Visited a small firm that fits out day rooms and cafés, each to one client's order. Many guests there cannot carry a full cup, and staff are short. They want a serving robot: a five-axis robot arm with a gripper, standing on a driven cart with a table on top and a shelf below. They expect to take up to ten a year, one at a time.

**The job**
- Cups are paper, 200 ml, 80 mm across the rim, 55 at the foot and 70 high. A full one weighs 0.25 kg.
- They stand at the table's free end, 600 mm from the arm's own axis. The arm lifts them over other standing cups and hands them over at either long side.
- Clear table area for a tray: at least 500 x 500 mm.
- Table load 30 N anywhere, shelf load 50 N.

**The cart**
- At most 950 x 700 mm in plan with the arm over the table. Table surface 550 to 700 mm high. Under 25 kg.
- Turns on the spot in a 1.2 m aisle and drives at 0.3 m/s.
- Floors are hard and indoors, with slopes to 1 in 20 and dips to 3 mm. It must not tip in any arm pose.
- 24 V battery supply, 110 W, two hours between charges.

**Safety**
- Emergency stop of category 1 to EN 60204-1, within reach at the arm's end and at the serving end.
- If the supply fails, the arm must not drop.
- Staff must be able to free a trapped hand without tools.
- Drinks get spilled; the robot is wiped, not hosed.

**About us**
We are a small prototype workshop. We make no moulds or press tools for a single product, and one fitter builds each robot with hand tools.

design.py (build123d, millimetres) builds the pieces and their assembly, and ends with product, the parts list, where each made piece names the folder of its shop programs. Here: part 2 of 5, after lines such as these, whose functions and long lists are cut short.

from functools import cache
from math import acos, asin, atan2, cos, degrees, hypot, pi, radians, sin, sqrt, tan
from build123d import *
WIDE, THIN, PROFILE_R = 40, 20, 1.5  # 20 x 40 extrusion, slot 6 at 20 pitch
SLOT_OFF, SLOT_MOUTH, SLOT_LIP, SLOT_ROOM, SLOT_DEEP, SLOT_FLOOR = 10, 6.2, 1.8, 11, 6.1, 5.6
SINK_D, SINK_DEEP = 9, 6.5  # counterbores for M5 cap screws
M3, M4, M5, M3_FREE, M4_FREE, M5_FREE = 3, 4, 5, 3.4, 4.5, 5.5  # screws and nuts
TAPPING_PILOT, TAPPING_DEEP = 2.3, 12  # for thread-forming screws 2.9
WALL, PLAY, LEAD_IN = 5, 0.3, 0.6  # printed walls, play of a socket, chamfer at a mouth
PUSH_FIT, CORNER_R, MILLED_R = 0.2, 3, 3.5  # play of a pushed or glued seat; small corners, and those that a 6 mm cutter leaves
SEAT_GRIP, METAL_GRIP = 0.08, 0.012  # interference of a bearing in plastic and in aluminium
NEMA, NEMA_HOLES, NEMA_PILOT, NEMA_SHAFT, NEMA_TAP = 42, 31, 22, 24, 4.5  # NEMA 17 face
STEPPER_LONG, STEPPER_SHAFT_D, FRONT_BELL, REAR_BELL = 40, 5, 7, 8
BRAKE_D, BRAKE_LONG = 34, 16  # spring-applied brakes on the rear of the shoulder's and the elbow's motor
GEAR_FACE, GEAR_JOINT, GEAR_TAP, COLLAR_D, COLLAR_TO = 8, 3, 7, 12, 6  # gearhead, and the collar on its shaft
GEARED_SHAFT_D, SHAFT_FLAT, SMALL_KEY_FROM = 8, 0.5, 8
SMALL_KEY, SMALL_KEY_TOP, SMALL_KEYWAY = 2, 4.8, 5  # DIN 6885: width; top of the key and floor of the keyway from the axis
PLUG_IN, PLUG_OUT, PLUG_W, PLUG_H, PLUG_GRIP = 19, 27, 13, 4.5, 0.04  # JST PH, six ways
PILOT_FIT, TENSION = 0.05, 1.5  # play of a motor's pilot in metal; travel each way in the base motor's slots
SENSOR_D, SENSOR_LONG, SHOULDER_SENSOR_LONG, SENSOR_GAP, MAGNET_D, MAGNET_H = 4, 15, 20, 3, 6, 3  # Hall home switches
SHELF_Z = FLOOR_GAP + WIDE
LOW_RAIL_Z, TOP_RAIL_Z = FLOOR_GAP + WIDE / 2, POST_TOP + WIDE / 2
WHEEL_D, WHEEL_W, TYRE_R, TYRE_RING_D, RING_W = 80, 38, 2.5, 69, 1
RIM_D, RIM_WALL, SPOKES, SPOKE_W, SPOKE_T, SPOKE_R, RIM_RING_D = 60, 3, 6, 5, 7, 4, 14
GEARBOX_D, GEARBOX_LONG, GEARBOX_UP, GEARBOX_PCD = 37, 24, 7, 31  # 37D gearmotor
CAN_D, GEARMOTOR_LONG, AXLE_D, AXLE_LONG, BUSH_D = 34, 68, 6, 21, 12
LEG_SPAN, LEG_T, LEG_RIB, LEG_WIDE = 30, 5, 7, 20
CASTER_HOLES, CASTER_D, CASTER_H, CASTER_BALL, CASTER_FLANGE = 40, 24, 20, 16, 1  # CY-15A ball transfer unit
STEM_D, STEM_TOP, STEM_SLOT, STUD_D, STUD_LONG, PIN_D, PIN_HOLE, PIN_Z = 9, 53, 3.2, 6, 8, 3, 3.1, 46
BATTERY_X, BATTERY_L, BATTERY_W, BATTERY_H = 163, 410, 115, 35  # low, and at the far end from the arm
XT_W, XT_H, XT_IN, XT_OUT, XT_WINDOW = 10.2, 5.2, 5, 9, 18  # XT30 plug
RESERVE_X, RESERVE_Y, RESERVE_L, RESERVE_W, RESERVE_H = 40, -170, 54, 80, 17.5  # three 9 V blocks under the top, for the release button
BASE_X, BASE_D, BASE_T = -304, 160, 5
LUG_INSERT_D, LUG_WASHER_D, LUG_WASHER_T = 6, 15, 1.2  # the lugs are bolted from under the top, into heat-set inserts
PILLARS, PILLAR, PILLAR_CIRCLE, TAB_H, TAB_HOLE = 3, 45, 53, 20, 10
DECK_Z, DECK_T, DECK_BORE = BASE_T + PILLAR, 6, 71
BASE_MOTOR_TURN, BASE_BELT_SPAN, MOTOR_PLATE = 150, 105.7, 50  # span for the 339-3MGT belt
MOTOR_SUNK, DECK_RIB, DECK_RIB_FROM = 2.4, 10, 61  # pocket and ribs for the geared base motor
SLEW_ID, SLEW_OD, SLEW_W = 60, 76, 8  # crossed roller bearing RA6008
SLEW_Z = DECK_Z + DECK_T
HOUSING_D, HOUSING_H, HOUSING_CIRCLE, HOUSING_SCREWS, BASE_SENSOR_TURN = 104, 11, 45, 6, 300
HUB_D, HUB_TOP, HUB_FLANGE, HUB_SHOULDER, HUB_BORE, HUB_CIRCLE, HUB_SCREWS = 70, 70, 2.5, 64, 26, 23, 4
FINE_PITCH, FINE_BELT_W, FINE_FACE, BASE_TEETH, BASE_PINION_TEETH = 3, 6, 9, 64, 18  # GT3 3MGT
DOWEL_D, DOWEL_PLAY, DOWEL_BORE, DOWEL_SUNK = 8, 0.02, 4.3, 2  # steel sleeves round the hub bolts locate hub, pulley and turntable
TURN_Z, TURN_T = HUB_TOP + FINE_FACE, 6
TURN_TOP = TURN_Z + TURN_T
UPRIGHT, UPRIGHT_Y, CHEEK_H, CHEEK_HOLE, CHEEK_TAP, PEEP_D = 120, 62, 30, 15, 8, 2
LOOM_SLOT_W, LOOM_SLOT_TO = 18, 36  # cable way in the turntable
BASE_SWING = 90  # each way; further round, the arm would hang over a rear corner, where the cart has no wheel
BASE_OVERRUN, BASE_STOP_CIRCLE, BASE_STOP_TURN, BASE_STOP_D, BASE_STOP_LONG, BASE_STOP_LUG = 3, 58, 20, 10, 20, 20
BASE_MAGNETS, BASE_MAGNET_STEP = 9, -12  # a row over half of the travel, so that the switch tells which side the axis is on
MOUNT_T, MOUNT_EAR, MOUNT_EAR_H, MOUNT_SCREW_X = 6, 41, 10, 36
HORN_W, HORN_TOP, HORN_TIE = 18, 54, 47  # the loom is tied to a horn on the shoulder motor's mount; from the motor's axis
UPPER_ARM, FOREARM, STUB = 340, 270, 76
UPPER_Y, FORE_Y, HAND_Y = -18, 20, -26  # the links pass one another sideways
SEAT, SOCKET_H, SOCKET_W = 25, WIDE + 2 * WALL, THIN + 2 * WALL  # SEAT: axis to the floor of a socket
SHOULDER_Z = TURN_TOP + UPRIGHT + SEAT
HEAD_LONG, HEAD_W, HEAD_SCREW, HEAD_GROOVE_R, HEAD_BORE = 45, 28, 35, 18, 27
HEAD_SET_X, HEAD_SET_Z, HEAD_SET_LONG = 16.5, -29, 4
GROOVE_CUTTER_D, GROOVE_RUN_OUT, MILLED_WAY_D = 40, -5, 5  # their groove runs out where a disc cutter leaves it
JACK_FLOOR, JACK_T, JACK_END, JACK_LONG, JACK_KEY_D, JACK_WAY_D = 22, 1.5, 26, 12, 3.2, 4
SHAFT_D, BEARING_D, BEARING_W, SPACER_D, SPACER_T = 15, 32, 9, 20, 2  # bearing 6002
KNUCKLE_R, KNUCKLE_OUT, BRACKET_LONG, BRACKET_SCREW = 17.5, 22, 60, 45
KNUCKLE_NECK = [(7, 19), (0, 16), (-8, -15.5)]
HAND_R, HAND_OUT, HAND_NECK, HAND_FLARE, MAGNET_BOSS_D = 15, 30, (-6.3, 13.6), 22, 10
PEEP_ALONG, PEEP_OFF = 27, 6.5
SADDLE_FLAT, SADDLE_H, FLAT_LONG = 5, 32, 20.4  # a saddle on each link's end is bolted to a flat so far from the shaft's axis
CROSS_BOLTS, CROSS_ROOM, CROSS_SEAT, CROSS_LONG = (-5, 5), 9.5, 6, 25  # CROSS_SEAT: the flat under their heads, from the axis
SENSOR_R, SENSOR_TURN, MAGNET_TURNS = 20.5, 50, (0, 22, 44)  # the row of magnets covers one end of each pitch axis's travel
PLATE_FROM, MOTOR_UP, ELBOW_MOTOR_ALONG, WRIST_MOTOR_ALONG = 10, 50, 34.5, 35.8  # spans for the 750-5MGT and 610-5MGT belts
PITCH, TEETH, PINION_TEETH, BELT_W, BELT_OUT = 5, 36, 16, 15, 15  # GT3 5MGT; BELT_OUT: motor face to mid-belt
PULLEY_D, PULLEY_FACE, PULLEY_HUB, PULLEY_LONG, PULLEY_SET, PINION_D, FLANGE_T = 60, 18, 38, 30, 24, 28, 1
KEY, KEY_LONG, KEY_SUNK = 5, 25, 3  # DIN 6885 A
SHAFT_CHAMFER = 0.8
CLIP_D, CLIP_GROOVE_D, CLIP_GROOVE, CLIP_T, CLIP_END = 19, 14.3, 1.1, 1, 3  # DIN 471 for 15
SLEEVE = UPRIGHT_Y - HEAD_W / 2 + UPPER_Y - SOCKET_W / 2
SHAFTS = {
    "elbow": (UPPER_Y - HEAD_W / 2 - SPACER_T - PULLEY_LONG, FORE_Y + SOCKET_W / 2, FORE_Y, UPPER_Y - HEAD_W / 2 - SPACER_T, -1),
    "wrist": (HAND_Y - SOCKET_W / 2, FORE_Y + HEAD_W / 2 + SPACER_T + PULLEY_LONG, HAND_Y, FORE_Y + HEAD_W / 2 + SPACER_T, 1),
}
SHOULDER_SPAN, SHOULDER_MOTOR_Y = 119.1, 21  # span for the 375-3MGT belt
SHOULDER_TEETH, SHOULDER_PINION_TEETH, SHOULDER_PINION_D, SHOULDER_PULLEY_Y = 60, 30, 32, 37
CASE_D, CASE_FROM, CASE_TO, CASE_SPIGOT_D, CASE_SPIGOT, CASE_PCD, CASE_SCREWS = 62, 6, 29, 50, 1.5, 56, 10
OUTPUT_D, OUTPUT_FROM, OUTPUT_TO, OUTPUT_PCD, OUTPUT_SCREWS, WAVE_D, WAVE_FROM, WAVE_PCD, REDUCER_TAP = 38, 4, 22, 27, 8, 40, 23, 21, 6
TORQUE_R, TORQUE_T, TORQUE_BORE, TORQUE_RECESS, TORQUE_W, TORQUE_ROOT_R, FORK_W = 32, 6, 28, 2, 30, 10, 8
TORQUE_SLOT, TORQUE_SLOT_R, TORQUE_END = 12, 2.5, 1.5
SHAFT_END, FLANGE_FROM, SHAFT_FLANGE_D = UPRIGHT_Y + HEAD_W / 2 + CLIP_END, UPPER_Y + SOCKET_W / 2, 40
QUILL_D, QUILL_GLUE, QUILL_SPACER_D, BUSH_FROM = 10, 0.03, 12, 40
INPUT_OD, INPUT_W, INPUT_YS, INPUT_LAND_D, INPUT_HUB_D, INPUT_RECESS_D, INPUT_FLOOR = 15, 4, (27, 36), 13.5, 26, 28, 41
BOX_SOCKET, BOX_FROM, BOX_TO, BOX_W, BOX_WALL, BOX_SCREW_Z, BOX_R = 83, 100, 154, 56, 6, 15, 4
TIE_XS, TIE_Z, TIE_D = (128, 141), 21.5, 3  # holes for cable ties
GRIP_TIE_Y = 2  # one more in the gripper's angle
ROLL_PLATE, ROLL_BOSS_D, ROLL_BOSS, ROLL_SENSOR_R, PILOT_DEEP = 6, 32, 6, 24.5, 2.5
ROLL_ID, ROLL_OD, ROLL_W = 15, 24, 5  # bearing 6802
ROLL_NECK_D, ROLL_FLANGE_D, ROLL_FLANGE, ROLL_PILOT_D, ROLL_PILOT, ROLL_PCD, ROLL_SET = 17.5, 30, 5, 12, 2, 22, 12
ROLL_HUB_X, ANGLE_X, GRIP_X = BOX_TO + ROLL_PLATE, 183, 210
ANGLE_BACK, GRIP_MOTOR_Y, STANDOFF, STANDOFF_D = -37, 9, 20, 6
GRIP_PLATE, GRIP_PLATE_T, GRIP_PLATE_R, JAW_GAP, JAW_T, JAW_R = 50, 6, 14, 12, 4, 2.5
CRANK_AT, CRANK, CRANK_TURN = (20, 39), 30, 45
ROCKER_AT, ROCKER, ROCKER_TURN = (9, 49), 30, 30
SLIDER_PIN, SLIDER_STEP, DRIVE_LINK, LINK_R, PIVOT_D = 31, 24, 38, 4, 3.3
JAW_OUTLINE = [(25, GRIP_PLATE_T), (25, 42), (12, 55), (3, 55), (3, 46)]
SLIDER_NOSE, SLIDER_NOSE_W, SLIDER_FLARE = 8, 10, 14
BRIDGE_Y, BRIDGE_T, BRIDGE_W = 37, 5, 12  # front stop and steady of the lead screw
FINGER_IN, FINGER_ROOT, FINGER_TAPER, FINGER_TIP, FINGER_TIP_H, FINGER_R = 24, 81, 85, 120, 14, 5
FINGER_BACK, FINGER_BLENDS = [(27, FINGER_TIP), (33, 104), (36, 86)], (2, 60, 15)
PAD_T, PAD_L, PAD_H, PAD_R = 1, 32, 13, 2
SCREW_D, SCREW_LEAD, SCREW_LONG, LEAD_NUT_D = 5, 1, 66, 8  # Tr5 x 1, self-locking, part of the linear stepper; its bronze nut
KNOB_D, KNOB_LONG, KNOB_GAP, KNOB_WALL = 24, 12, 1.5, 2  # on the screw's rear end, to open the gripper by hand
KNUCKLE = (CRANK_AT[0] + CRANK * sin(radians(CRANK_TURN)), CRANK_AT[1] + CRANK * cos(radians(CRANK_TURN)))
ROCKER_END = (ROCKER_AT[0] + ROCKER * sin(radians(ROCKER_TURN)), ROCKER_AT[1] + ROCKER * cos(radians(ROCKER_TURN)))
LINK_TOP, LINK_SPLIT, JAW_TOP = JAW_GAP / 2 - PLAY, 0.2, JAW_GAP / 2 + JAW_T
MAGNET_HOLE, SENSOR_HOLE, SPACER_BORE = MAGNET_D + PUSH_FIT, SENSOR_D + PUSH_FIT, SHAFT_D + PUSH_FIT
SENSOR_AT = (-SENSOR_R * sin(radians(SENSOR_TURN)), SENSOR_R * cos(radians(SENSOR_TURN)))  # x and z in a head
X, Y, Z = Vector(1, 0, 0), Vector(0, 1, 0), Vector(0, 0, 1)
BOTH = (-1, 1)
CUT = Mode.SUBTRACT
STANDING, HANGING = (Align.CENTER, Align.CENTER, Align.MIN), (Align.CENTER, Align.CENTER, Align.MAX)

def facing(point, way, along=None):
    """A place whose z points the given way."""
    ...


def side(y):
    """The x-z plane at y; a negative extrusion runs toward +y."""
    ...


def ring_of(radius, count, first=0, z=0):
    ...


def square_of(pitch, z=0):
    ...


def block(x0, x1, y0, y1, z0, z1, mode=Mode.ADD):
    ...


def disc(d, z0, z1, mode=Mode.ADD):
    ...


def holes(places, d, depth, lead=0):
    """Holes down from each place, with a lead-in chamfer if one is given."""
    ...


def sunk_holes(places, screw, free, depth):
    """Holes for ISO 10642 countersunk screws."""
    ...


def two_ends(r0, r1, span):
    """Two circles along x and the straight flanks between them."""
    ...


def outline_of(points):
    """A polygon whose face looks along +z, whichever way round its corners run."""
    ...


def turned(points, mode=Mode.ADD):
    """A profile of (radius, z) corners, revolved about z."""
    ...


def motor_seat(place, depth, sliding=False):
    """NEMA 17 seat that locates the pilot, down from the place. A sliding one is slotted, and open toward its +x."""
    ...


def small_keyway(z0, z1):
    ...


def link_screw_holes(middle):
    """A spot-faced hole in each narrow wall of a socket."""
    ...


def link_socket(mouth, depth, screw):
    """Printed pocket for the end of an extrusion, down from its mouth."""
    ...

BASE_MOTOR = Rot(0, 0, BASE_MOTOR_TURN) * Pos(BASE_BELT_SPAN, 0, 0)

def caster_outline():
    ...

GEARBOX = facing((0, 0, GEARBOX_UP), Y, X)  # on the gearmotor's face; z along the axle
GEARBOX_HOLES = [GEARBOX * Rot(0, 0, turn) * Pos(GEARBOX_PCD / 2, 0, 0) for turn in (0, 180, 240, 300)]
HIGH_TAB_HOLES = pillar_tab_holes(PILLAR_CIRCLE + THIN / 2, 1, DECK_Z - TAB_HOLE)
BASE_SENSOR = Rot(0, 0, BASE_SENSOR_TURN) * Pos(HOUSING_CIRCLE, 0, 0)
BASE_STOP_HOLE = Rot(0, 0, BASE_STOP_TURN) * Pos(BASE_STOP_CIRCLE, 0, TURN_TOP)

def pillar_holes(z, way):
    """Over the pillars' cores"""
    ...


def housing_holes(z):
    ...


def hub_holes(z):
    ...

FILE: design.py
def make_deck():
    with BuildPart() as deck:
        with BuildSketch(Plane.XY.offset(DECK_Z)):
            Circle(BASE_D / 2)
            with PolarLocations((BASE_BELT_SPAN + MOTOR_PLATE / 2) / 2, 1, BASE_MOTOR_TURN):
                RectangleRounded(BASE_BELT_SPAN + MOTOR_PLATE / 2, MOTOR_PLATE, CORNER_R)
            Circle(DECK_BORE / 2, mode=CUT)
        extrude(amount=DECK_T)
        with Locations(*ring_of(PILLAR_CIRCLE + (THIN + WALL) / 2, PILLARS, z=DECK_Z)):
            Box(WALL, WIDE, TAB_H, align=HANGING)
        end, room = BASE_BELT_SPAN + MOTOR_PLATE / 2 - CORNER_R, NEMA / 2 + PLAY
        rib = outline_of([(DECK_RIB_FROM, DECK_Z), (end, DECK_Z), (BASE_D / 2, DECK_Z - DECK_RIB)])
        for y in (MOTOR_PLATE / 2, -room):
            extrude(Rot(0, 0, BASE_MOTOR_TURN) * (side(y) * rib), MOTOR_PLATE / 2 - room)
        with Locations(BASE_MOTOR * Pos(-room - TENSION, 0, DECK_Z)):
            Box(MOTOR_PLATE, 2 * room, MOTOR_SUNK, align=(Align.MIN, Align.CENTER, Align.MIN), mode=CUT)
        holes([p * Pos(0, 0, WALL) for p in HIGH_TAB_HOLES], M5_FREE, WALL)
        holes(housing_holes(SLEW_Z), M4_FREE, DECK_T)
        holes([BASE_SENSOR * Pos(0, 0, SLEW_Z)], SENSOR_D + 1, DECK_T)
        motor_seat(BASE_MOTOR * Pos(0, 0, SLEW_Z), DECK_T, sliding=True)
        sunk_holes(pillar_holes(SLEW_Z, Z), M5, M5_FREE, DECK_T)
    return deck.part


def make_bearing_housing():
    """The two lugs on its rim are the base's hard stops"""
    top, reach = SLEW_Z + HOUSING_H, BASE_STOP_CIRCLE + BASE_STOP_D / 2
    with BuildPart() as housing:
        with BuildSketch(Plane.XY.offset(SLEW_Z)):
            Circle(HOUSING_D / 2)
            for s in BOTH:
                end = Rot(0, 0, BASE_STOP_TURN + s * (BASE_SWING + BASE_OVERRUN))
                with Locations(end * Pos(reach / 2, s * (BASE_STOP_D + BASE_STOP_LUG) / 2)):
                    Rectangle(reach, BASE_STOP_LUG)
            fillet([v for v in vertices() if hypot(v.X, v.Y) > reach], CORNER_R)
            fillet([v for v in vertices() if hypot(v.X, v.Y) < HOUSING_D / 2 + 0.01 and abs(v.Y) > 1], BASE_STOP_D / 2)
        extrude(amount=HOUSING_H)
        disc(DECK_BORE, SLEW_Z, top, CUT)
        holes([facing((0, 0, SLEW_Z), -Z)], SLEW_OD - SEAT_GRIP, SLEW_W, LEAD_IN)
        sunk_holes(housing_holes(top), M4, M4_FREE, HOUSING_H)
        holes([BASE_SENSOR * Pos(0, 0, top)], SENSOR_HOLE, HOUSING_H)
    return housing.part


def make_base_hub():
    """Turned in aluminium, like its clamp: the arm's moment passes from the turntable to the bearing through metal alone."""
    low, shoulder, seat = SLEW_Z + PLAY, SLEW_Z + SLEW_W, (SLEW_ID + METAL_GRIP) / 2
    with BuildPart() as hub:
        turned([(HUB_BORE / 2, low), (seat - LEAD_IN, low), (seat, low + LEAD_IN), (seat, shoulder),
                (HUB_SHOULDER / 2, shoulder), (HUB_SHOULDER / 2, HUB_TOP - HUB_FLANGE), (HUB_D / 2, HUB_TOP - HUB_FLANGE),
                (HUB_D / 2, HUB_TOP), (HUB_BORE / 2, HUB_TOP)])
        holes(hub_holes(HUB_TOP), M4_FREE, HUB_TOP - low)
        holes(hub_holes(HUB_TOP), DOWEL_D, DOWEL_SUNK)
    return hub.part


def make_hub_clamp():
    """Holds the bearing's inner ring against the hub's shoulder, and takes the hub bolts' threads"""
    with BuildPart() as clamp:
        disc(HUB_SHOULDER, DECK_Z, SLEW_Z)
        holes([facing((0, 0, DECK_Z), -Z)], HUB_BORE, DECK_T, LEAD_IN)
        holes(hub_holes(SLEW_Z), M4, DECK_T)
    return clamp.part


def tip_radius(pitch, teeth):
    """The pitch line lies 0.114 to 0.127 pitches outside the tips."""
    return teeth * pitch / (2 * pi) - {3: 0.38, 5: 0.57}[pitch]


def toothed(pitch, teeth):
    groove, deep = {3: (2, 1.25), 5: (3.3, 2.15)}[pitch]
    tip = tip_radius(pitch, teeth)
    with BuildSketch() as wheel:
        Circle(tip)
        with PolarLocations(tip - deep + groove / 2, teeth):
            Circle(groove / 2, mode=CUT)
    return wheel.sketch


def make_base_pulley():
    with BuildPart() as pulley:
        extrude(Pos(0, 0, HUB_TOP) * toothed(FINE_PITCH, BASE_TEETH), FINE_FACE)
        holes([Pos(0, 0, TURN_Z)], HUB_BORE, FINE_FACE, CORNER_R)
        holes(hub_holes(TURN_Z), DOWEL_D, FINE_FACE)
    return pulley.part


CHEEKS = [Rot(0, 0, turn) * Pos(0, UPRIGHT_Y + (THIN + WALL) / 2, TURN_TOP) for turn in (180, 0)]
CHEEK_HOLES = [facing((x, -WALL / 2, CHEEK_HOLE), Y, Z) for x in (-SLOT_OFF, SLOT_OFF)]
CHEEK_PEEP = facing((0, WALL / 2, CHEEK_HOLE + WALL), Y)
CHEEK_TAPS = [facing((x, 0, 0), -Z) for x in (-SLOT_OFF / 2, SLOT_OFF / 2)]
CHEEK_SCREWS = [cheek * Pos(0, 0, -TURN_T) * p for cheek in CHEEKS for p in CHEEK_TAPS]
UPRIGHT_HOLES = [facing((x, s * UPRIGHT_Y, TURN_Z), -Z) for s in BOTH for x in (-SLOT_OFF, SLOT_OFF)]
MOUNT_HOLES = [Pos(s * MOUNT_SCREW_X, SHOULDER_MOTOR_Y + MOUNT_T / 2, TURN_TOP) for s in BOTH]
DOWEL_SEATS = [p * facing((0, 0, 0), -Z) for p in hub_holes(TURN_Z)]
BASE_MAGNET_HOLES = [Rot(0, 0, k * BASE_MAGNET_STEP) * BASE_SENSOR * facing((0, 0, TURN_Z), -Z) for k in range(BASE_MAGNETS)]


def torque_slot(stock=0):
    with BuildSketch() as slot:
        with Locations((0, CASE_TO + TORQUE_T / 2)):
            RectangleRounded(TORQUE_W + PILOT_FIT - 2 * stock, TORQUE_SLOT - 2 * stock, TORQUE_SLOT_R - stock)
    return slot.sketch


def turntable_outline(stock=0):
    """stock: left on the walls of the torque arm's slot."""
    with BuildSketch() as outline:
        Circle(BASE_D / 2)
        Circle(HUB_BORE / 2, mode=CUT)
        SlotCenterPoint((-LOOM_SLOT_TO / 2, 0), (0, 0), LOOM_SLOT_W, mode=CUT)
        fillet([v for v in vertices() if abs(v.Y) > 1 and abs(hypot(v.X, v.Y) - HUB_BORE / 2) < 0.01], CORNER_R)
        add(torque_slot(stock), mode=CUT)
    return outline.sketch


def make_turntable():
    """Aluminium plate: it carries the arm's moment, and takes the push of the shoulder's torque arm."""
    with BuildPart() as table:
        extrude(Pos(0, 0, TURN_Z) * turntable_outline(), TURN_T)
        sunk_holes([*UPRIGHT_HOLES, BASE_STOP_HOLE], M5, M5_FREE, TURN_T)
        sunk_holes(hub_holes(TURN_TOP), M4, M4_FREE, TURN_T)
        holes(DOWEL_SEATS, DOWEL_D, DOWEL_SUNK)
        sunk_holes(CHEEK_SCREWS, M3, M3_FREE, TURN_T)
        holes(MOUNT_HOLES, M3, TURN_T)
        holes(BASE_MAGNET_HOLES, MAGNET_HOLE, MAGNET_H)
    return table.part


def make_upright_cheek():
    """Braces an upright from outside. The shoulder's belt takes the room of the inner cheeks"""
    with BuildPart() as cheek:
        Box(WIDE, WALL, CHEEK_H, align=STANDING)
        holes([p * Pos(0, 0, WALL) for p in CHEEK_HOLES], M5_FREE, WALL)
        holes([CHEEK_PEEP], PEEP_D, WALL)
        holes(CHEEK_TAPS, M3, CHEEK_TAP)
    return cheek.part


SHOULDER_MOTOR_Z = SHOULDER_Z - SHOULDER_SPAN
MOUNT_FOOT = TURN_TOP - SHOULDER_MOTOR_Z
EAR_HOLES = [facing((s * MOUNT_SCREW_X, MOUNT_FOOT + MOUNT_EAR_H, MOUNT_T / 2), Y) for s in BOTH]


def mount_outline():
    """About the shoulder motor's axis: a square plate, an ear for a screw on each side, and the horn."""
    ear, half = MOUNT_FOOT + MOUNT_EAR_H, MOTOR_PLATE / 2
    foot = [(half, ear), (MOUNT_EAR, ear), (MOUNT_EAR, MOUNT_FOOT)]
    top = [(-half, half), (half - HORN_W, half), (half - HORN_W, HORN_TOP), (half, HORN_TOP)]
    with BuildSketch() as outline:
        add(outline_of(foot + [(-x, y) for x, y in foot[::-1]] + top))
        fillet([v for v in vertices() if abs(v.X) < MOUNT_EAR], MILLED_R)
    return outline.sketch


def make_shoulder_motor_mount():
    """Its foot and the seat for the motor's pilot are milled in one set-up, so that the motor lies level."""
    with BuildPart() as mount:
        extrude(mount_outline(), MOUNT_T)
        holes([facing((0, 0, 0), -Z)], NEMA_PILOT + PILOT_FIT, MOUNT_T, LEAD_IN)
        sunk_holes(square_of(NEMA_HOLES, MOUNT_T), M3, M3_FREE, MOUNT_T)
        holes(EAR_HOLES, M3_FREE, MOUNT_EAR_H)
    return mount.part


def case_holes(y):
    return ring_of(CASE_PCD / 2, CASE_SCREWS, z=y)


def torque_arm_outline():
    """About the shoulder's axis. The leg is forked round the motor's shaft."""
    end = TURN_Z + TORQUE_END - SHOULDER_Z
    with BuildSketch() as outline:
        Circle(TORQUE_R)
        Rectangle(TORQUE_W, -end, align=(Align.CENTER, Align.MAX))
        fillet([v for v in vertices() if end < v.Y < -TORQUE_R / 2], TORQUE_ROOT_R)
        SlotCenterPoint((0, end), (0, FORK_W / 2 - SHOULDER_SPAN), FORK_W, mode=CUT)
        chamfer(vertices().group_by(Axis.Y)[0], LEAD_IN)
    return outline.sketch


def make_torque_arm():
    with BuildPart() as arm:
        extrude(Pos(0, 0, CASE_TO) * torque_arm_outline(), TORQUE_T)
        disc(TORQUE_BORE, CASE_TO, CASE_TO + TORQUE_T, CUT)
        holes([facing((0, 0, CASE_TO), -Z)], CASE_SPIGOT_D + PILOT_FIT, TORQUE_RECESS, LEAD_IN)
        sunk_holes(case_holes(CASE_TO + TORQUE_T), M3, M3_FREE, TORQUE_T)
    return arm.part


# ================================================================ arm
GROOVE_W = HEAD_W - 2 * (BEARING_W + 1)
HEAD_SETS = [facing((s * HEAD_SET_X, HEAD_W / 2, HEAD_SET_Z), Y) for s in BOTH]


def head_outline():
    with BuildSketch() as outline:
        Circle(SOCKET_H / 2)
        Rectangle(SOCKET_H, HEAD_LONG, align=(Align.CENTER, Align.MAX))
    return outline.sketch


def head_bores(grip, key_way):
    """Seats for two 6002 bearings, the home switch's hole, and the ways by which a hex key reaches the jacks, past the shaft."""
    holes([facing((0, HEAD_W / 2, 0), Y)], HEAD_BORE, HEAD_W)
    holes([facing((0, s * HEAD_W / 2, 0), s * Y) for s in BOTH], BEARING_D - grip, BEARING_W, LEAD_IN)
    holes([facing((SENSOR_AT[0], HEAD_W / 2, SENSOR_AT[1]), Y)], SENSOR_HOLE, HEAD_W / 2)
    holes([Pos(s * SLOT_OFF, 0, SOCKET_H / 2) for s in BOTH], key_way, SOCKET_H / 2 + JACK_FLOOR)


def make_bearing_head():
    """Printed, for the shoulder: two cheeks with a bearing each, on a socket that opens toward -z."""
    with BuildPart() as head:
        extrude(side(0) * head_outline(), HEAD_W / 2, both=True)
        with BuildSketch(side(0)):
            with Locations((0, -HEAD_GROOVE_R)):
                Rectangle(SOCKET_H, SOCKET_H, align=(Align.CENTER, Align.MIN))
            Circle(HEAD_GROOVE_R, mode=CUT)
            Rectangle(2 * HEAD_GROOVE_R, HEAD_GROOVE_R, align=(Align.CENTER, Align.MAX), mode=CUT)
        extrude(amount=GROOVE_W / 2, both=True, mode=CUT)
        head_bores(SEAT_GRIP, JACK_WAY_D)
        link_socket(facing((0, 0, -HEAD_LONG), -Z, X), HEAD_LONG - JACK_FLOOR, HEAD_LONG - HEAD_SCREW)
    return head.part


def milled_socket():
    """Its -y wall is the link's datum, and all the play lies on the other side. The cutter runs on into the narrow walls to clear the corners."""
    between = THIN + PLAY - 2 * MILLED_R
    with BuildSketch() as socket:
        with Locations((0, PLAY / 2)):
            Rectangle(WIDE + PLAY, between)
            with GridLocations(0, between, 1, 2):
                SlotCenterToCenter(WIDE - 2 * PROFILE_R, 2 * MILLED_R)
    return socket.sketch


def make_link_head():
    """The same head for elbow and wrist, milled in aluminium: there the belt pulls beside the link, and would pry a printed socket open."""
    cutter = HEAD_GROOVE_R + GROOVE_CUTTER_D / 2
    with BuildPart() as head:
        extrude(side(0) * head_outline(), HEAD_W / 2, both=True)
        with BuildSketch(side(0)):
            with BuildLine() as path:
                Line((-cutter, GROOVE_RUN_OUT), (-cutter, 0))
                ThreePointArc((-cutter, 0), (0, cutter), (cutter, 0))
                Line((cutter, 0), (cutter, GROOVE_RUN_OUT))
            SlotArc(path.wire(), GROOVE_CUTTER_D)
        extrude(amount=GROOVE_W / 2, both=True, mode=CUT)
        extrude(Pos(0, 0, -HEAD_LONG) * milled_socket(), HEAD_LONG - JACK_FLOOR, mode=CUT)
        chamfer(head.faces().sort_by(Axis.Z)[0].inner_wires()[0].edges(), LEAD_IN)
        head_bores(METAL_GRIP, MILLED_WAY_D)
        link_screw_holes(Pos(0, 0, -HEAD_SCREW))
        holes(HEAD_SETS, M4, HEAD_W / 2)
    return head.part


def jack_outline():
    with BuildSketch() as outline:
        RectangleRounded(WIDE, THIN, PROFILE_R)
        with GridLocations(2 * SLOT_OFF, 0, 2, 1):
            Circle(JACK_KEY_D / 2, mode=CUT)
    return outline.sketch


def make_jack_plate():
    """Lies on the floor of a head's socket and spreads the jacks' push; the key goes through its holes"""
    with BuildPart() as plate:
        extrude(jack_outline(), JACK_T)
    return plate.part


SADDLE_SINKS = [facing((SADDLE_FLAT, 0, s * SLOT_OFF), -X) for s in BOTH]


def make_link_saddle():
    """Screwed to the cores of a link and bolted to the flat of its shaft: the joint's torque passes from metal to metal"""
    with BuildPart() as saddle:
        block(SADDLE_FLAT, SEAT, -THIN / 2, THIN / 2, -SADDLE_H / 2, SADDLE_H / 2)
        holes(SADDLE_SINKS, M5_FREE, SEAT - SADDLE_FLAT)
        holes(SADDLE_SINKS, SINK_D, SINK_DEEP)
        holes([facing((SADDLE_FLAT, y, 0), -X) for y in CROSS_BOLTS], M5, SEAT - SADDLE_FLAT)
    return saddle.part


CROSS_SEATS = [facing((-CROSS_SEAT, y, 0), -X) for y in CROSS_BOLTS]


def shaft_seat(radius, out):
    """The bore of a knuckle, the room for the link's saddle, and the way in for the cross bolts."""
    holes([facing((0, out, 0), Y), facing((0, -SOCKET_W / 2, 0), -Y)], SHAFT_D + PUSH_FIT, out, LEAD_IN)
    block(SADDLE_FLAT - PLAY, SEAT, -(THIN + PLAY) / 2, (THIN + PLAY) / 2, -(SADDLE_H + PLAY) / 2, (SADDLE_H + PLAY) / 2, CUT)
    with BuildSketch(Plane.YZ) as way_in:
        SlotCenterToCenter(CROSS_BOLTS[1] - CROSS_BOLTS[0], CROSS_ROOM)
    extrude(way_in.sketch, -radius, mode=CUT)


def magnet_row(y, way):
    """Mouths of the magnets' holes in a bracket's face at y."""
    return [facing((SENSOR_R * cos(radians(turn)), y, SENSOR_R * sin(radians(turn))), way * Y) for turn in MAGNET_TURNS]


def motor_bracket(along, magnet_side, out):
    """Knuckle, link socket and the plate for the next joint's motor. out: from the link's middle to the end of the knuckle."""
    half, heel = SOCKET_W / 2, PLATE_FROM
    with BuildPart() as bracket:
        with BuildSketch(side(0)):
            Circle(KNUCKLE_R)
            add(outline_of([(heel, -SOCKET_H / 2), (BRACKET_LONG, -SOCKET_H / 2), (BRACKET_LONG, SOCKET_H / 2), (heel, SOCKET_H / 2), *KNUCKLE_NECK]))
        extrude(amount=half, both=True)
        with Locations(facing((0, 0, 0), Y)):
            disc(2 * KNUCKLE_R, 0, out)
        block(heel, BRACKET_LONG, -half, WALL - half, SOCKET_H / 2, MOTOR_UP + MOTOR_PLATE / 2)
        motor_seat(facing((along, -half, MOTOR_UP), -Y, X), WALL)
        link_socket(facing((BRACKET_LONG, 0, 0), X, Z), BRACKET_LONG - SEAT, BRACKET_LONG - BRACKET_SCREW)
        shaft_seat(KNUCKLE_R, out)
        holes(magnet_row(magnet_side * half, magnet_side), MAGNET_HOLE, MAGNET_H)
        if magnet_side > 0:
            holes([facing((PEEP_ALONG, -half, s * PEEP_OFF), -Y) for s in BOTH], PEEP_D, WALL)
    return bracket.part


def make_shoulder_bracket():
    """The elbow's belt pulls hard on its plate, so the plate's root is blended into the socket, under the motor"""
    root = (ELBOW_MOTOR_ALONG, WALL - SOCKET_W / 2, SOCKET_H / 2)
    with BuildPart() as bracket:
        add(motor_bracket(ELBOW_MOTOR_ALONG, -1, FLANGE_FROM - UPPER_Y))
        fillet(bracket.edges().filter_by(Axis.X).sort_by_distance(root)[0], CORNER_R)
    return bracket.part


def make_elbow_bracket():
    with BuildPart() as bracket:
        add(motor_bracket(WRIST_MOTOR_ALONG, 1, KNUCKLE_OUT))
        mirror(about=Plane.XZ, mode=Mode.REPLACE)
    return bracket.part


def make_hand_bracket():
    half = SOCKET_W / 2
    with BuildPart() as bracket:
        with BuildSketch(side(0)):
            Circle(HAND_R)
            nose = [HAND_NECK, (HAND_FLARE, SOCKET_H / 2), (HEAD_LONG, SOCKET_H / 2)]
            add(outline_of(nose + [(x, -z) for x, z in nose[::-1]]))
        extrude(amount=half, both=True)
        with Locations(facing((0, 0, 0), Y)):
            disc(2 * HAND_R, half, HAND_OUT)
        with Locations(*magnet_row(0, 1)):
            disc(MAGNET_BOSS_D, half, KNUCKLE_OUT)
        link_socket(facing((HEAD_LONG, 0, 0), X, Z), HEAD_LONG - SEAT, HEAD_LONG - HEAD_SCREW)
        shaft_seat(HAND_R, HAND_OUT)
        holes(magnet_row(KNUCKLE_OUT, 1), MAGNET_HOLE, MAGNET_H)
    return bracket.part


def saddle_flats(middle):
    """Two flats and two cross holes for a link's saddle."""
    for x in (CROSS_SEAT, -SADDLE_FLAT):
        block(x, 2 * x, -SHAFT_D, SHAFT_D, middle - FLAT_LONG / 2, middle + FLAT_LONG / 2, CUT)
    holes([facing((SHAFT_D / 2, 0, middle + z), X) for z in CROSS_BOLTS], M5_FREE, SHAFT_D)


def output_holes(y):
    return [p * facing((0, 0, 0), -Z) for p in ring_of(OUTPUT_PCD / 2, OUTPUT_SCREWS, 180 / OUTPUT_SCREWS, y)]


CLIP_Y = CLIP_END - SHAFT_END  # the near head locates the shaft between circlip and sleeve; the far one only carries it


def make_shoulder_shaft():
    with BuildPart() as shaft:
        disc(SHAFT_D, -SHAFT_END, FLANGE_FROM)
        disc(SHAFT_FLANGE_D, FLANGE_FROM, OUTPUT_FROM)
        disc(QUILL_D, OUTPUT_FROM, BUSH_FROM)
        disc(QUILL_D - QUILL_GLUE, BUSH_FROM, SHAFT_END)
        ends = shaft.edges().filter_by(GeomType.CIRCLE).sort_by(Axis.Z)
        chamfer([ends[0], ends[-1]], SHAFT_CHAMFER)
        low = CLIP_Y - CLIP_GROOVE
        turned([(CLIP_GROOVE_D / 2, low), (SHAFT_D, low), (SHAFT_D, CLIP_Y), (CLIP_GROOVE_D / 2, CLIP_Y)], CUT)
        saddle_flats(UPPER_Y)
        sunk_holes(output_holes(FLANGE_FROM), M4, M4_FREE, OUTPUT_FROM - FLANGE_FROM)
    return shaft.part


BUSH_NOSE = SHOULDER_PULLEY_Y + FINE_FACE


def make_shaft_bush():
    """Glued on the quill. Its nose holds the pulley's bearings in, and it runs in the far head"""
    bore, nose, r = QUILL_D / 2, QUILL_SPACER_D / 2, SHAFT_D / 2
    with BuildPart() as bush:
        turned([(bore, BUSH_FROM), (nose, BUSH_FROM), (nose, BUSH_NOSE), (r, BUSH_NOSE), (r, SHAFT_END - SHAFT_CHAMFER),
                (r - SHAFT_CHAMFER, SHAFT_END), (bore, SHAFT_END)])
    return bush.part


def shaft_sizes(joint):
    """Length, middle of the keyway and middle of the flats, from the shaft's -y end."""
    start, end, link, pulley, way = SHAFTS[joint]
    return end - start, pulley + way * PULLEY_LONG / 2 - start, link - start


def joint_shaft(joint):
    """Pulley and bracket hold its bearings in."""
    length, key, flats = shaft_sizes(joint)
    with BuildPart() as shaft:
        disc(SHAFT_D, 0, length)
        chamfer(shaft.edges().filter_by(GeomType.CIRCLE), SHAFT_CHAMFER)
        with BuildSketch(Plane(origin=(SHAFT_D / 2, 0, key), x_dir=Z, z_dir=X)):
            SlotOverall(KEY_LONG, KEY)
        extrude(amount=-KEY_SUNK, mode=CUT)
        saddle_flats(flats)
    return shaft.part


def make_elbow_shaft():
    return joint_shaft("elbow")


def make_wrist_shaft():
    return joint_shaft("wrist")


def tube(outside, bore, length):
    with BuildPart() as ring:
        disc(outside, 0, length)
        disc(bore, 0, length, CUT)
    return ring.part


def make_shaft_spacer():
    return tube(SPACER_D, SPACER_BORE, SPACER_T)


def make_shaft_sleeve():
    return tube(SPACER_D, SPACER_BORE, SLEEVE)


# ================================================================ hand
BOX_SCREWS = [facing((BOX_TO, a * (BOX_W - BOX_WALL) / 2, b * BOX_SCREW_Z), X) for a in BOTH for b in BOTH]
ROLL_MOTOR = facing((BOX_TO, 0, 0), X, Z)
ROLL_SENSOR = facing((ANGLE_X - SENSOR_GAP, 0, -ROLL_SENSOR_R), X)
ROLL_HOLES = [facing((ANGLE_X + WALL, 0, 0), X, Z) * p for p in ring_of(ROLL_PCD / 2, 3, 90)]
BOX_TIE_HOLES = [facing((x, BOX_W / 2, s * TIE_Z), Y) for x in TIE_XS for s in BOTH]

def make_roll_housing():
    """Open above and below, so that the motor stays cool."""
    with BuildPart() as housing:
        block(BOX_FROM, BOX_TO, -BOX_W / 2, BOX_W / 2, -SOCKET_H / 2, SOCKET_H / 2)
        fillet(housing.edges().filter_by(Axis.Z).group_by(Axis.X)[0], BOX_R)
        block(BOX_SOCKET, BOX_FROM, -SOCKET_W / 2, SOCKET_W / 2, -SOCKET_H / 2, SOCKET_H / 2)
        block(BOX_FROM + WALL, BOX_TO, BOX_WALL - BOX_W / 2, BOX_W / 2 - BOX_WALL, -SOCKET_H / 2, SOCKET_H / 2, CUT)
        deep = SEAT + STUB - BOX_SOCKET
        link_socket(facing((BOX_SOCKET, 0, 0), -X, Z), deep, deep / 2)
        holes(BOX_SCREWS, TAPPING_PILOT, TAPPING_DEEP)
        holes(BOX_TIE_HOLES, TIE_D, BOX_WALL)
    return housing.part


def make_roll_plate():
    front = ROLL_HUB_X + ROLL_BOSS
    with BuildPart() as plate:
        block(BOX_TO, ROLL_HUB_X, -BOX_W / 2, BOX_W / 2, -SOCKET_H / 2, SOCKET_H / 2)
        chamfer(plate.edges().filter_by(Axis.Z).group_by(Axis.X)[-1], 0.5)
        with Locations(ROLL_MOTOR):
            disc(ROLL_BOSS_D, 0, ROLL_PLATE + ROLL_BOSS)
            with Locations((-ROLL_SENSOR_R, 0)):
                disc(2 * SENSOR_D, 0, ROLL_PLATE + 2 * ROLL_BOSS)
                disc(SENSOR_HOLE, 0, ROLL_PLATE + 2 * ROLL_BOSS, CUT)
            disc(NEMA_PILOT + PLAY, 0, PILOT_DEEP, CUT)
        holes([facing((BOX_TO + PILOT_DEEP, 0, 0), -X)], NEMA_PILOT + PLAY - 2 * LEAD_IN, ROLL_PLATE + ROLL_BOSS, LEAD_IN)
        holes([facing((front, 0, 0), X)], ROLL_OD - SEAT_GRIP, ROLL_W, LEAD_IN)
        holes([ROLL_MOTOR * p for p in square_of(NEMA_HOLES, ROLL_PLATE)], M3_FREE, ROLL_PLATE)
        holes([p * Pos(0, 0, ROLL_PLATE) for p in BOX_SCREWS], M3_FREE, ROLL_PLATE)
    return plate.part


ROLL_HUB = ANGLE_X - ROLL_HUB_X  # length to the flange's face


def make_roll_hub():
    bore, flange = GEARED_SHAFT_D / 2, ROLL_HUB - ROLL_FLANGE
    with BuildPart() as hub:
        turned([(bore, 0), (ROLL_ID / 2 - 0.5, 0), (ROLL_ID / 2, 0.5), (ROLL_ID / 2, ROLL_BOSS), (ROLL_NECK_D / 2, ROLL_BOSS),
                (ROLL_NECK_D / 2, flange), (ROLL_FLANGE_D / 2, flange), (ROLL_FLANGE_D / 2, ROLL_HUB), (ROLL_PILOT_D / 2, ROLL_HUB),
                (ROLL_PILOT_D / 2, ROLL_HUB + ROLL_PILOT), (bore, ROLL_HUB + ROLL_PILOT)])
        holes(ring_of(ROLL_PCD / 2, 3, 90, ROLL_HUB), M3, ROLL_FLANGE)
        holes([facing((ROLL_NECK_D / 2, 0, ROLL_SET), X)], M4, ROLL_NECK_D / 2)
        small_keyway(0, ROLL_HUB + ROLL_PILOT)
    return hub.part


def make_gripper_angle():
    half = MOTOR_PLATE / 2
    with BuildPart() as angle:
        block(ANGLE_X, ANGLE_X + WALL, ANGLE_BACK, GRIP_MOTOR_Y + WALL, -half, half)
        block(ANGLE_X, GRIP_X + half, GRIP_MOTOR_Y, GRIP_MOTOR_Y + WALL, -half, half)
        motor_seat(facing((GRIP_X, GRIP_MOTOR_Y + WALL, 0), Y, X), WALL)
        holes([facing((ANGLE_X, 0, 0), -X)], ROLL_PILOT_D + PUSH_FIT, WALL, LEAD_IN)
        sunk_holes(ROLL_HOLES, M3, M3_FREE, WALL)
        holes([facing((ANGLE_X, -ROLL_SENSOR_R, 0), -X)], MAGNET_HOLE, MAGNET_H)
        holes([facing((ANGLE_X, GRIP_TIE_Y, TIE_Z), -X)], TIE_D, WALL)
    return angle.part


# ================================================================ gripper
def pivots(point, z=0):
    return [Pos(s * point[0], point[1], z) for s in BOTH]


def make_gripper_frame():
    with BuildPart() as frame:
        with BuildSketch(side(0)):
            RectangleRounded(GRIP_PLATE, GRIP_PLATE, GRIP_PLATE_R)
        extrude(amount=-GRIP_PLATE_T)
        with BuildSketch():
            add(outline_of(JAW_OUTLINE + [(-x, y) for x, y in JAW_OUTLINE[::-1]]))
            fillet([v for v in vertices() if v.Y > BRIDGE_Y], JAW_R)
        extrude(amount=JAW_TOP, both=True)
        block(-GRIP_PLATE, GRIP_PLATE, GRIP_PLATE_T, FINGER_ROOT, -JAW_GAP / 2, JAW_GAP / 2, CUT)
        block(-BRIDGE_W / 2, BRIDGE_W / 2, BRIDGE_Y, BRIDGE_Y + BRIDGE_T, -JAW_GAP / 2, JAW_GAP / 2)
        holes([facing((0, BRIDGE_Y, 0), -Y)], M5_FREE, BRIDGE_T, LEAD_IN)
        holes([facing((0, 0, 0), -Y)], SCREW_D + 1, GRIP_PLATE_T, LEAD_IN)
        holes([facing((0, 0, 0), -Y) * p for p in square_of(NEMA_HOLES)], M3_FREE, GRIP_PLATE_T)
        holes(pivots(CRANK_AT, JAW_TOP) + pivots(ROCKER_AT, JAW_TOP), PIVOT_D, 2 * JAW_TOP)
    return frame.part


def link(span, z0, z1, boss=False):
    with BuildPart() as bar:
        extrude(Pos(0, 0, z0) * two_ends(LINK_R, LINK_R, span), z1 - z0)
        if boss:
            disc(2 * LINK_R, -LINK_TOP, z0)
        holes([Pos(x, 0, z1) for x in (0, span)], PIVOT_D, JAW_GAP)
    return bar.part


def make_crank():
    return link(CRANK, LINK_SPLIT, LINK_TOP, boss=True)


def make_rocker():
    return link(ROCKER, -LINK_TOP, LINK_TOP)


def make_drive_link():
    return link(DRIVE_LINK, -LINK_TOP, -LINK_SPLIT)


def make_slider():
    with BuildPart() as slider:
        with BuildSketch():
            SlotCenterToCenter(2 * SLIDER_PIN, 2 * LINK_R)
            add(outline_of([(SLIDER_FLARE, LINK_R), (SLIDER_NOSE_W / 2, SLIDER_NOSE), (-SLIDER_NOSE_W / 2, SLIDER_NOSE), (-SLIDER_FLARE, LINK_R)]))
            with GridLocations(2 * SLIDER_PIN, 0, 2, 1):
                Circle(PIVOT_D / 2, mode=CUT)
        extrude(amount=LINK_TOP, both=True)
        for s in BOTH:
            block(s * SLIDER_STEP, s * (SLIDER_PIN + LINK_R), -LINK_R, LINK_R, -LINK_TOP, LINK_SPLIT, CUT)
        holes([facing((0, -LINK_R, 0), -Y)], LEAD_NUT_D + PUSH_FIT, 2 * LINK_R)
        holes([facing((0, SLIDER_NOSE, 0), Y)], M5_FREE, SLIDER_NOSE)
    return slider.part


def make_finger():
    """The right finger; the left one is the same, turned over."""
    with BuildPart() as finger:
        with BuildSketch():
            span = Vector(ROCKER_END) - Vector(KNUCKLE)
            with Locations(Pos(*KNUCKLE) * Rot(0, 0, degrees(atan2(span.Y, span.X)))):
                add(two_ends(FINGER_R, FINGER_R, span.length))
            add(outline_of([(KNUCKLE[0] + FINGER_R - 1, KNUCKLE[1] + 1), KNUCKLE, ROCKER_END, (FINGER_IN, FINGER_TIP), *FINGER_BACK]))
            for corner, blend in zip(FINGER_BACK, FINGER_BLENDS):
                fillet(vertices().sort_by_distance(corner)[0], blend)
        extrude(amount=JAW_TOP, both=True)
        block(0, GRIP_PLATE, 0, FINGER_ROOT, -JAW_GAP / 2, JAW_GAP / 2, CUT)
        for s in BOTH:
            taper = [(FINGER_TAPER, s * JAW_TOP), (FINGER_TIP, s * JAW_TOP), (FINGER_TIP, s * FINGER_TIP_H / 2)]
            extrude(Plane.YZ * outline_of(taper), GRIP_PLATE, mode=CUT)
        holes([Pos(*p, JAW_TOP) for p in (KNUCKLE, ROCKER_END)], PIVOT_D, 2 * JAW_TOP)
    return finger.part


def make_grip_knob():
    """Glued on the rear end of the gripper's screw; z = 0 is its mouth. Smooth, so that it catches nothing as it spins"""
    with BuildPart() as knob:
        disc(KNOB_D, -KNOB_LONG, 0)
        chamfer(knob.edges().filter_by(GeomType.CIRCLE), LEAD_IN)
        holes([Pos()], SCREW_D + PUSH_FIT, KNOB_LONG - KNOB_WALL)
    return knob.part


def make_finger_pad():
    with BuildPart() as pad:
        with BuildSketch():
            RectangleRounded(PAD_L, PAD_H, PAD_R)
        extrude(amount=PAD_T)
    return pad.part


# ================================================================ bought parts
def hex_socket(af, top, depth):
    with BuildSketch(Plane.XY.offset(top)) as socket:
        RegularPolygon(af / 2, 6, major_radius=False)
    extrude(socket.sketch, -depth, mode=CUT)


@cache
def make_screw(kind, d, length):
    r = d / 2
    head = {"cap": [(r, 0), (0.75 * d + 0.5, 0), (0.75 * d + 0.5, d), (0, d)],
            "button": [(r, 0), (0.95 * d, 0), (0.95 * d, 0.1 * d), (0.8 * d, 0.3 * d), (0.42 * d, 0.55 * d), (0, 0.55 * d)],
            "pan": [(r, 0), (0.95 * d, 0), (0.95 * d, 0.48 * d), (0.62 * d, 0.83 * d), (0, 0.83 * d)],
            "sunk": [(r, -0.62 * d), (1.12 * d, 0), (0, 0)],
            "set": [(r, 0), (0, 0)]}[kind]
    point = (0.1 * d, 0.8 * d) if kind == "pan" else (0.38 * d, 0.12 * d)
    with BuildPart() as screw:
        turned([(0, -length), (point[0], -length), (r, point[1] - length), *head])
        hex_socket({"cap": 0.8, "set": 0.5}.get(kind, 0.6) * d, head[-1][1], 0.4 * d)
    return screw.part


@cache
def make_nut(d, af, high, collar=0):
    with BuildPart() as nut:
        with BuildSketch():
            RegularPolygon(af / 2, 6, major_radius=False)
        extrude(amount=high)
        if collar:
            disc(0.94 * af, high, high + collar)
        disc(d, 0, high + collar, CUT)
    return nut.part


SLOT_NUT_TOP, SLOT_NUT_BOTTOM = 0.8, 5.1


@cache
def make_slot_nut():
    """z = 0 is the face of the extrusion; x runs along the slot."""
    half = [(2.9, -SLOT_NUT_TOP), (2.9, -SLOT_LIP), (5.2, -SLOT_LIP), (5.2, -3.2), (3.3, -SLOT_NUT_BOTTOM)]
    with BuildPart() as nut:
        extrude(Plane.YZ * outline_of(half + [(-y, z) for y, z in half[::-1]]), 5, both=True)
        with Locations((3.8, 0, -SLOT_NUT_BOTTOM)):
            Sphere(0.95)  # the sprung ball that keeps it in its place
        disc(5, 0, -SLOT_DEEP, CUT)
    return nut.part


def nema_outline(corner):
    with BuildSketch() as outline:
        Rectangle(NEMA, NEMA)
        chamfer(vertices(), corner)
    return outline.sketch


def motor_bells(length, shaft, stepper=None):
    """The pale parts of a motor with their four tie screws and the lead's socket; the face is z = 0. Only a gearmotor has a stepper's share."""
    front, tap = (GEAR_FACE, GEAR_TAP) if stepper else (FRONT_BELL, NEMA_TAP)
    with BuildPart() as bells:
        extrude(nema_outline(4), -front)
        extrude(Pos(0, 0, -length) * nema_outline(4), REAR_BELL)
        if stepper:
            extrude(Pos(0, 0, stepper - length) * nema_outline(4), -GEAR_JOINT)
            disc(NEMA_HOLES, -front, REAR_BELL - length, CUT)
        disc(NEMA_PILOT, 0, 2)
        block(NEMA / 2, NEMA / 2 + 4, -8, 8, 0.5 - length, REAR_BELL - 0.5 - length)
        with Locations(facing((PLUG_IN, 0, REAR_BELL / 2 - length), X, Y)):
            add(make_motor_plug(0), mode=CUT)
        with Locations(*square_of(NEMA_HOLES)):
            disc(6, -length, 2.5 - length, CUT)
            disc(5, 0.5 - length, 2.5 - length)
            disc(2.8, -front, REAR_BELL - length)
            disc(3, 0, -tap, CUT)
        disc(shaft + 0.1, 2, -length, CUT)
        disc(9, -length, 2 - length, CUT)
    return bells.part


def motor_body(length, stepper=None):
    """The black parts: the stack of laminations and, on a gearmotor, the gearhead's housing."""
    with BuildPart() as body:
        with BuildSketch(Plane.XY.offset(REAR_BELL - length)):
            add(nema_outline(6))
            Circle(NEMA_PILOT / 2, mode=CUT)
            with GridLocations(NEMA_HOLES, NEMA_HOLES, 2, 2):
                Circle(1.45, mode=CUT)
        extrude(amount=length - REAR_BELL - (GEAR_FACE if stepper else FRONT_BELL))
        if stepper:
            with BuildSketch(Plane.XY.offset(stepper - length)):
                Rectangle(NEMA, NEMA)
                Circle(NEMA_HOLES / 2, mode=CUT)
            extrude(amount=-GEAR_JOINT, mode=CUT)
    return body.part


def rotor(d, length, out, front):
    """A motor's shaft with what turns inside it."""
    disc(d, 2 - length, out)
    chamfer(edges().sort_by(Axis.Z)[-1], 0.3)
    disc(NEMA_PILOT - 0.4, -front - 0.1, REAR_BELL + 0.1 - length)


def make_geared_stepper(length, stepper):
    """Case, body and output shaft; the shaft is sold with its key."""
    with BuildPart() as shaft:
        rotor(GEARED_SHAFT_D, length, NEMA_SHAFT, GEAR_FACE)
        disc(COLLAR_D, 2.2, COLLAR_TO)
        block(-SMALL_KEY_TOP, 0, -SMALL_KEY / 2, SMALL_KEY / 2, SMALL_KEY_FROM, NEMA_SHAFT - 1)
    return motor_bells(length, GEARED_SHAFT_D, stepper), motor_body(length, stepper), shaft.part


def make_stepper_shaft():
    with BuildPart() as shaft:
        rotor(STEPPER_SHAFT_D, STEPPER_LONG, NEMA_SHAFT, FRONT_BELL)
        block(STEPPER_SHAFT_D / 2 - SHAFT_FLAT, STEPPER_SHAFT_D, -STEPPER_SHAFT_D, STEPPER_SHAFT_D, SMALL_KEY_FROM, NEMA_SHAFT, CUT)
    return shaft.part


def make_lead_screw():
    """The rotor of the linear stepper. Its shaft is the screw, and runs in the motor's own thrust bearings."""
    with BuildPart() as screw:
        rotor(SCREW_D, STEPPER_LONG, SCREW_LONG, FRONT_BELL)
        disc(SCREW_D, 2 - STEPPER_LONG, KNOB_WALL - KNOB_LONG - KNOB_GAP - STEPPER_LONG)
    return screw.part


def make_brake():
    """Down from a motor's rear face. Its coil is wired to the two spare ways of the motor's socket."""
    with BuildPart() as brake:
        disc(BRAKE_D, 0, -BRAKE_LONG)
        chamfer(brake.edges().sort_by(Axis.Z)[0], LEAD_IN)
        disc(9, 2 - BRAKE_LONG, -BRAKE_LONG, CUT)
    return brake.part


def make_reducer():
    """Case, output and wave generator. The output runs in the case's own crossed rollers; teeth and rollers are left out"""
    race, cup, end = (OUTPUT_D + 8, CASE_FROM + 4, OUTPUT_TO - 4), (WAVE_D + 2, OUTPUT_TO - 4, CASE_TO - 2), CASE_TO + CASE_SPIGOT
    collar = (WAVE_D + 3, CASE_TO - 1.9, CASE_TO - 0.5)
    with BuildPart() as output:
        disc(OUTPUT_D, OUTPUT_FROM, OUTPUT_TO)
        disc(*race)
        disc(*cup)
        disc(WAVE_D + 0.1, OUTPUT_TO, CASE_TO, CUT)
        disc(QUILL_D, OUTPUT_FROM, OUTPUT_TO, CUT)
        holes(output_holes(OUTPUT_FROM), M4, REDUCER_TAP)
    with BuildPart() as wave:
        disc(WAVE_D, WAVE_FROM, CASE_TO)
        disc(*collar)
        disc(INPUT_OD, WAVE_FROM, CASE_TO, CUT)
        holes(wave_holes(CASE_TO), M3, REDUCER_TAP)
    with BuildPart() as case:
        disc(CASE_D, CASE_FROM, CASE_TO)
        chamfer(case.edges().sort_by(Axis.Z)[0], LEAD_IN)
        disc(CASE_SPIGOT_D, CASE_TO, end)
        for d, y0, y1 in ((OUTPUT_D, CASE_FROM, OUTPUT_TO), race, cup, (WAVE_D, OUTPUT_TO, end), collar):
            disc(d + 0.1, y0 - 0.05, y1 + 0.05, CUT)
        holes(case_holes(CASE_TO), M3, REDUCER_TAP + 1)
    return case.part, output.part, wave.part


@cache
def make_motor_plug(grip=PLUG_GRIP):
    with BuildPart() as plug:
        Box(PLUG_W + grip, PLUG_H + grip, PLUG_OUT - PLUG_IN, align=STANDING)
        block(-2, 2, 0, PLUG_H / 2 + 0.6, 0, PLUG_OUT - PLUG_IN)
    return plug.part


KEY_TOP = SHAFT_D / 2 - KEY_SUNK + KEY


def make_joint_pulley():
    with BuildPart() as pulley:
        extrude(toothed(PITCH, TEETH), PULLEY_FACE)
        disc(PULLEY_D, 0, FLANGE_T)
        disc(PULLEY_D, PULLEY_FACE - FLANGE_T, PULLEY_FACE)
        disc(PULLEY_D - 8, PULLEY_FACE - 0.5, PULLEY_FACE, CUT)
        disc(PULLEY_HUB, PULLEY_FACE - FLANGE_T, PULLEY_LONG)
        chamfer(pulley.edges().sort_by(Axis.Z)[-1], 1.5)
        holes([Pos(0, 0, PULLEY_LONG), facing((0, 0, 0), -Z)], SHAFT_D, PULLEY_LONG, 0.5)
        block(0, KEY_TOP + PLAY, -KEY / 2, KEY / 2, 0, PULLEY_LONG, CUT)
        holes([facing((PULLEY_HUB / 2, 0, PULLEY_SET), X)], 5, PULLEY_HUB / 2)
    return pulley.part


def fine_pulley(teeth, flange_d, middle=0):
    """Teeth and flanges for a 3MGT belt."""
    extrude(Pos(0, 0, middle) * toothed(FINE_PITCH, teeth), FINE_FACE / 2, both=True)
    for s in BOTH:
        disc(flange_d, middle + s * (FINE_FACE / 2 - FLANGE_T), middle + s * FINE_FACE / 2)


SHOULDER_BELT_Y = SHOULDER_PULLEY_Y + FINE_FACE / 2


def wave_holes(y):
    return ring_of(WAVE_PCD / 2, 4, 45, y)


def make_shoulder_pulley():
    """Screwed to the wave generator, on which its inner bearing centres it."""
    with BuildPart() as pulley:
        fine_pulley(SHOULDER_TEETH, PULLEY_D, SHOULDER_BELT_Y)
        disc(INPUT_HUB_D, CASE_TO, SHOULDER_PULLEY_Y)
        disc(INPUT_LAND_D, CASE_TO, INPUT_FLOOR, CUT)
        disc(INPUT_OD - METAL_GRIP, CASE_TO, INPUT_YS[0] + INPUT_W, CUT)
        disc(INPUT_OD - METAL_GRIP, INPUT_YS[1], INPUT_FLOOR, CUT)
        disc(INPUT_RECESS_D, INPUT_FLOOR, BUSH_NOSE, CUT)
        holes(wave_holes(INPUT_FLOOR), M3_FREE, INPUT_FLOOR - CASE_TO)
    return pulley.part


def make_shoulder_pinion():
    """About the middle of its belt."""
    with BuildPart() as pinion:
        fine_pulley(SHOULDER_PINION_TEETH, SHOULDER_PINION_D)
        disc(STEPPER_SHAFT_D, -FINE_FACE, FINE_FACE, CUT)
        holes([facing((SHOULDER_PINION_D / 2, 0, 0), X)], 3, SHOULDER_PINION_D / 2)
    return pinion.part


def make_motor_pulley():
    """About the middle of its belt."""
    with BuildPart() as pulley:
        extrude(toothed(PITCH, PINION_TEETH), PULLEY_FACE / 2, both=True)
        for s in BOTH:
            disc(PINION_D, s * (PULLEY_FACE / 2 - FLANGE_T), s * PULLEY_FACE / 2)
        disc(GEARED_SHAFT_D, -PULLEY_FACE, PULLEY_FACE, CUT)
        small_keyway(-PULLEY_FACE, PULLEY_FACE)
        holes([facing((PINION_D / 2, 0, 0), X)], 3, PINION_D / 2)
    return pulley.part


BASE_PINION_HUB, BASE_PINION_SET = 16, -8.5


def make_base_motor_pulley():
    half = FINE_FACE / 2
    with BuildPart() as pulley:
        fine_pulley(BASE_PINION_TEETH, 20)
        disc(BASE_PINION_HUB, -half, -half - 8)
        disc(GEARED_SHAFT_D, half, -half - 8, CUT)
        small_keyway(half, -half - 8)
        holes([facing((BASE_PINION_HUB / 2, 0, BASE_PINION_SET), X)], 3, BASE_PINION_HUB / 2)
    return pulley.part


def make_belt(pitch, teeth, pinion_teeth, span, width):
    """The belt's back, from the large pulley along +x; its teeth are left out"""
    large, small, back = tip_radius(pitch, teeth), tip_radius(pitch, pinion_teeth), {3: 1.2, 5: 1.7}[pitch]
    with BuildPart() as belt:
        extrude(two_ends(large + back, small + back, span), width / 2, both=True)
        extrude(two_ends(large, small, span), width / 2, both=True, mode=CUT)
    return belt.part


def make_key():
    with BuildPart() as key:
        with BuildSketch():
            SlotOverall(KEY_LONG, KEY)
        extrude(amount=KEY)
    return key.part


@cache
def make_bearing(bore, outside, width):
    """Inner and outer ring."""
    split = bore + 0.32 * (outside - bore)
    return tube(split, bore, width), tube(outside, split + 0.1, width)


def make_gearmotor():
    with BuildPart() as motor:
        with Locations(GEARBOX):
            disc(GEARBOX_D, 0, -GEARBOX_LONG)
            disc(CAN_D, -GEARBOX_LONG, -GEARMOTOR_LONG)
        with Locations(facing((0, 0, 0), Y)):
            disc(BUSH_D, 0, 5)
            disc(AXLE_D + 0.1, 5, -12, CUT)
            disc(10.2, -7.9, -12.1, CUT)
        holes(GEARBOX_HOLES, 3, NEMA_TAP)
    return motor.part


def make_gearmotor_shaft():
    with BuildPart() as shaft:
        disc(AXLE_D, -12, AXLE_LONG)
        disc(10, -12, -8)
        block(AXLE_D / 2 - SHAFT_FLAT, AXLE_D, -AXLE_D, AXLE_D, 7, AXLE_LONG, CUT)
    return shaft.part


def make_tyre():
    with BuildPart() as tyre:
        disc(WHEEL_D, 0, WHEEL_W)
        fillet(tyre.edges().filter_by(GeomType.CIRCLE), TYRE_R)
        for z in (0, WHEEL_W):
            with Locations((0, 0, z)):
                Torus(TYRE_RING_D / 2, RING_W / 2, mode=CUT)
        disc(RIM_D, 0, WHEEL_W, CUT)
    return tyre.part


def ball_housing():
    turned([(0, CASTER_H), (CASTER_D / 2, CASTER_H), (CASTER_D / 2, 10), (CASTER_BALL / 2 - 0.5, 3), (0, 3)])
    with Locations((0, 0, CASTER_BALL / 2)):
        Sphere(CASTER_BALL / 2 + 0.05, mode=CUT)


def make_caster():
    with BuildPart() as caster:
        extrude(Pos(0, 0, CASTER_H) * caster_outline(), -CASTER_FLANGE)
        ball_housing()
    return caster.part


def make_stud_caster():
    with BuildPart() as caster:
        ball_housing()
        disc(STUD_D, CASTER_H, CASTER_H + STUD_LONG)
    return caster.part


def make_caster_pin():
    with BuildPart() as pin:
        disc(PIN_D, 0, LEG_WIDE)
        chamfer(pin.edges().filter_by(GeomType.CIRCLE), 0.3)
    return pin.part


def make_caster_ball():
    with BuildPart() as ball:
        Sphere(CASTER_BALL / 2)
    return ball.part


def make_round(d, length):
    with BuildPart() as piece:
        disc(d, 0, length)
    return piece.part


def make_lug_insert():
    with BuildPart() as insert:
        disc(LUG_INSERT_D, 0, -BASE_T)
        disc(M5, 0, -BASE_T, CUT)
    return insert.part


def make_lead_nut():
    with BuildPart() as nut:
        disc(LEAD_NUT_D, 0, -2 * LINK_R)
        disc(SCREW_D, 0, -2 * LINK_R, CUT)
    return nut.part


BATTERY_SOCKET = facing((0, XT_IN - BATTERY_L / 2, LOW_RAIL_Z - SHELF_Z), -Y, X)


def make_battery_plug(grip=PLUG_GRIP):
    with BuildPart() as plug:
        Box(XT_W + grip, XT_H + grip, XT_IN + XT_OUT, align=STANDING)
        chamfer(plug.edges().filter_by(Axis.Z).group_by(Axis.X)[0], 1.5)
    return plug.part


def make_battery():
    with BuildPart() as battery:
        Box(BATTERY_W, BATTERY_L, BATTERY_H, align=HANGING)
        fillet(battery.edges().filter_by(Axis.Y), 5)
        with Locations(BATTERY_SOCKET):
            add(make_battery_plug(0), mode=CUT)
    return battery.part


def make_reserve_battery():
    with BuildPart() as battery:
        Box(RESERVE_L, RESERVE_W, RESERVE_H, align=HANGING)
    return battery.part
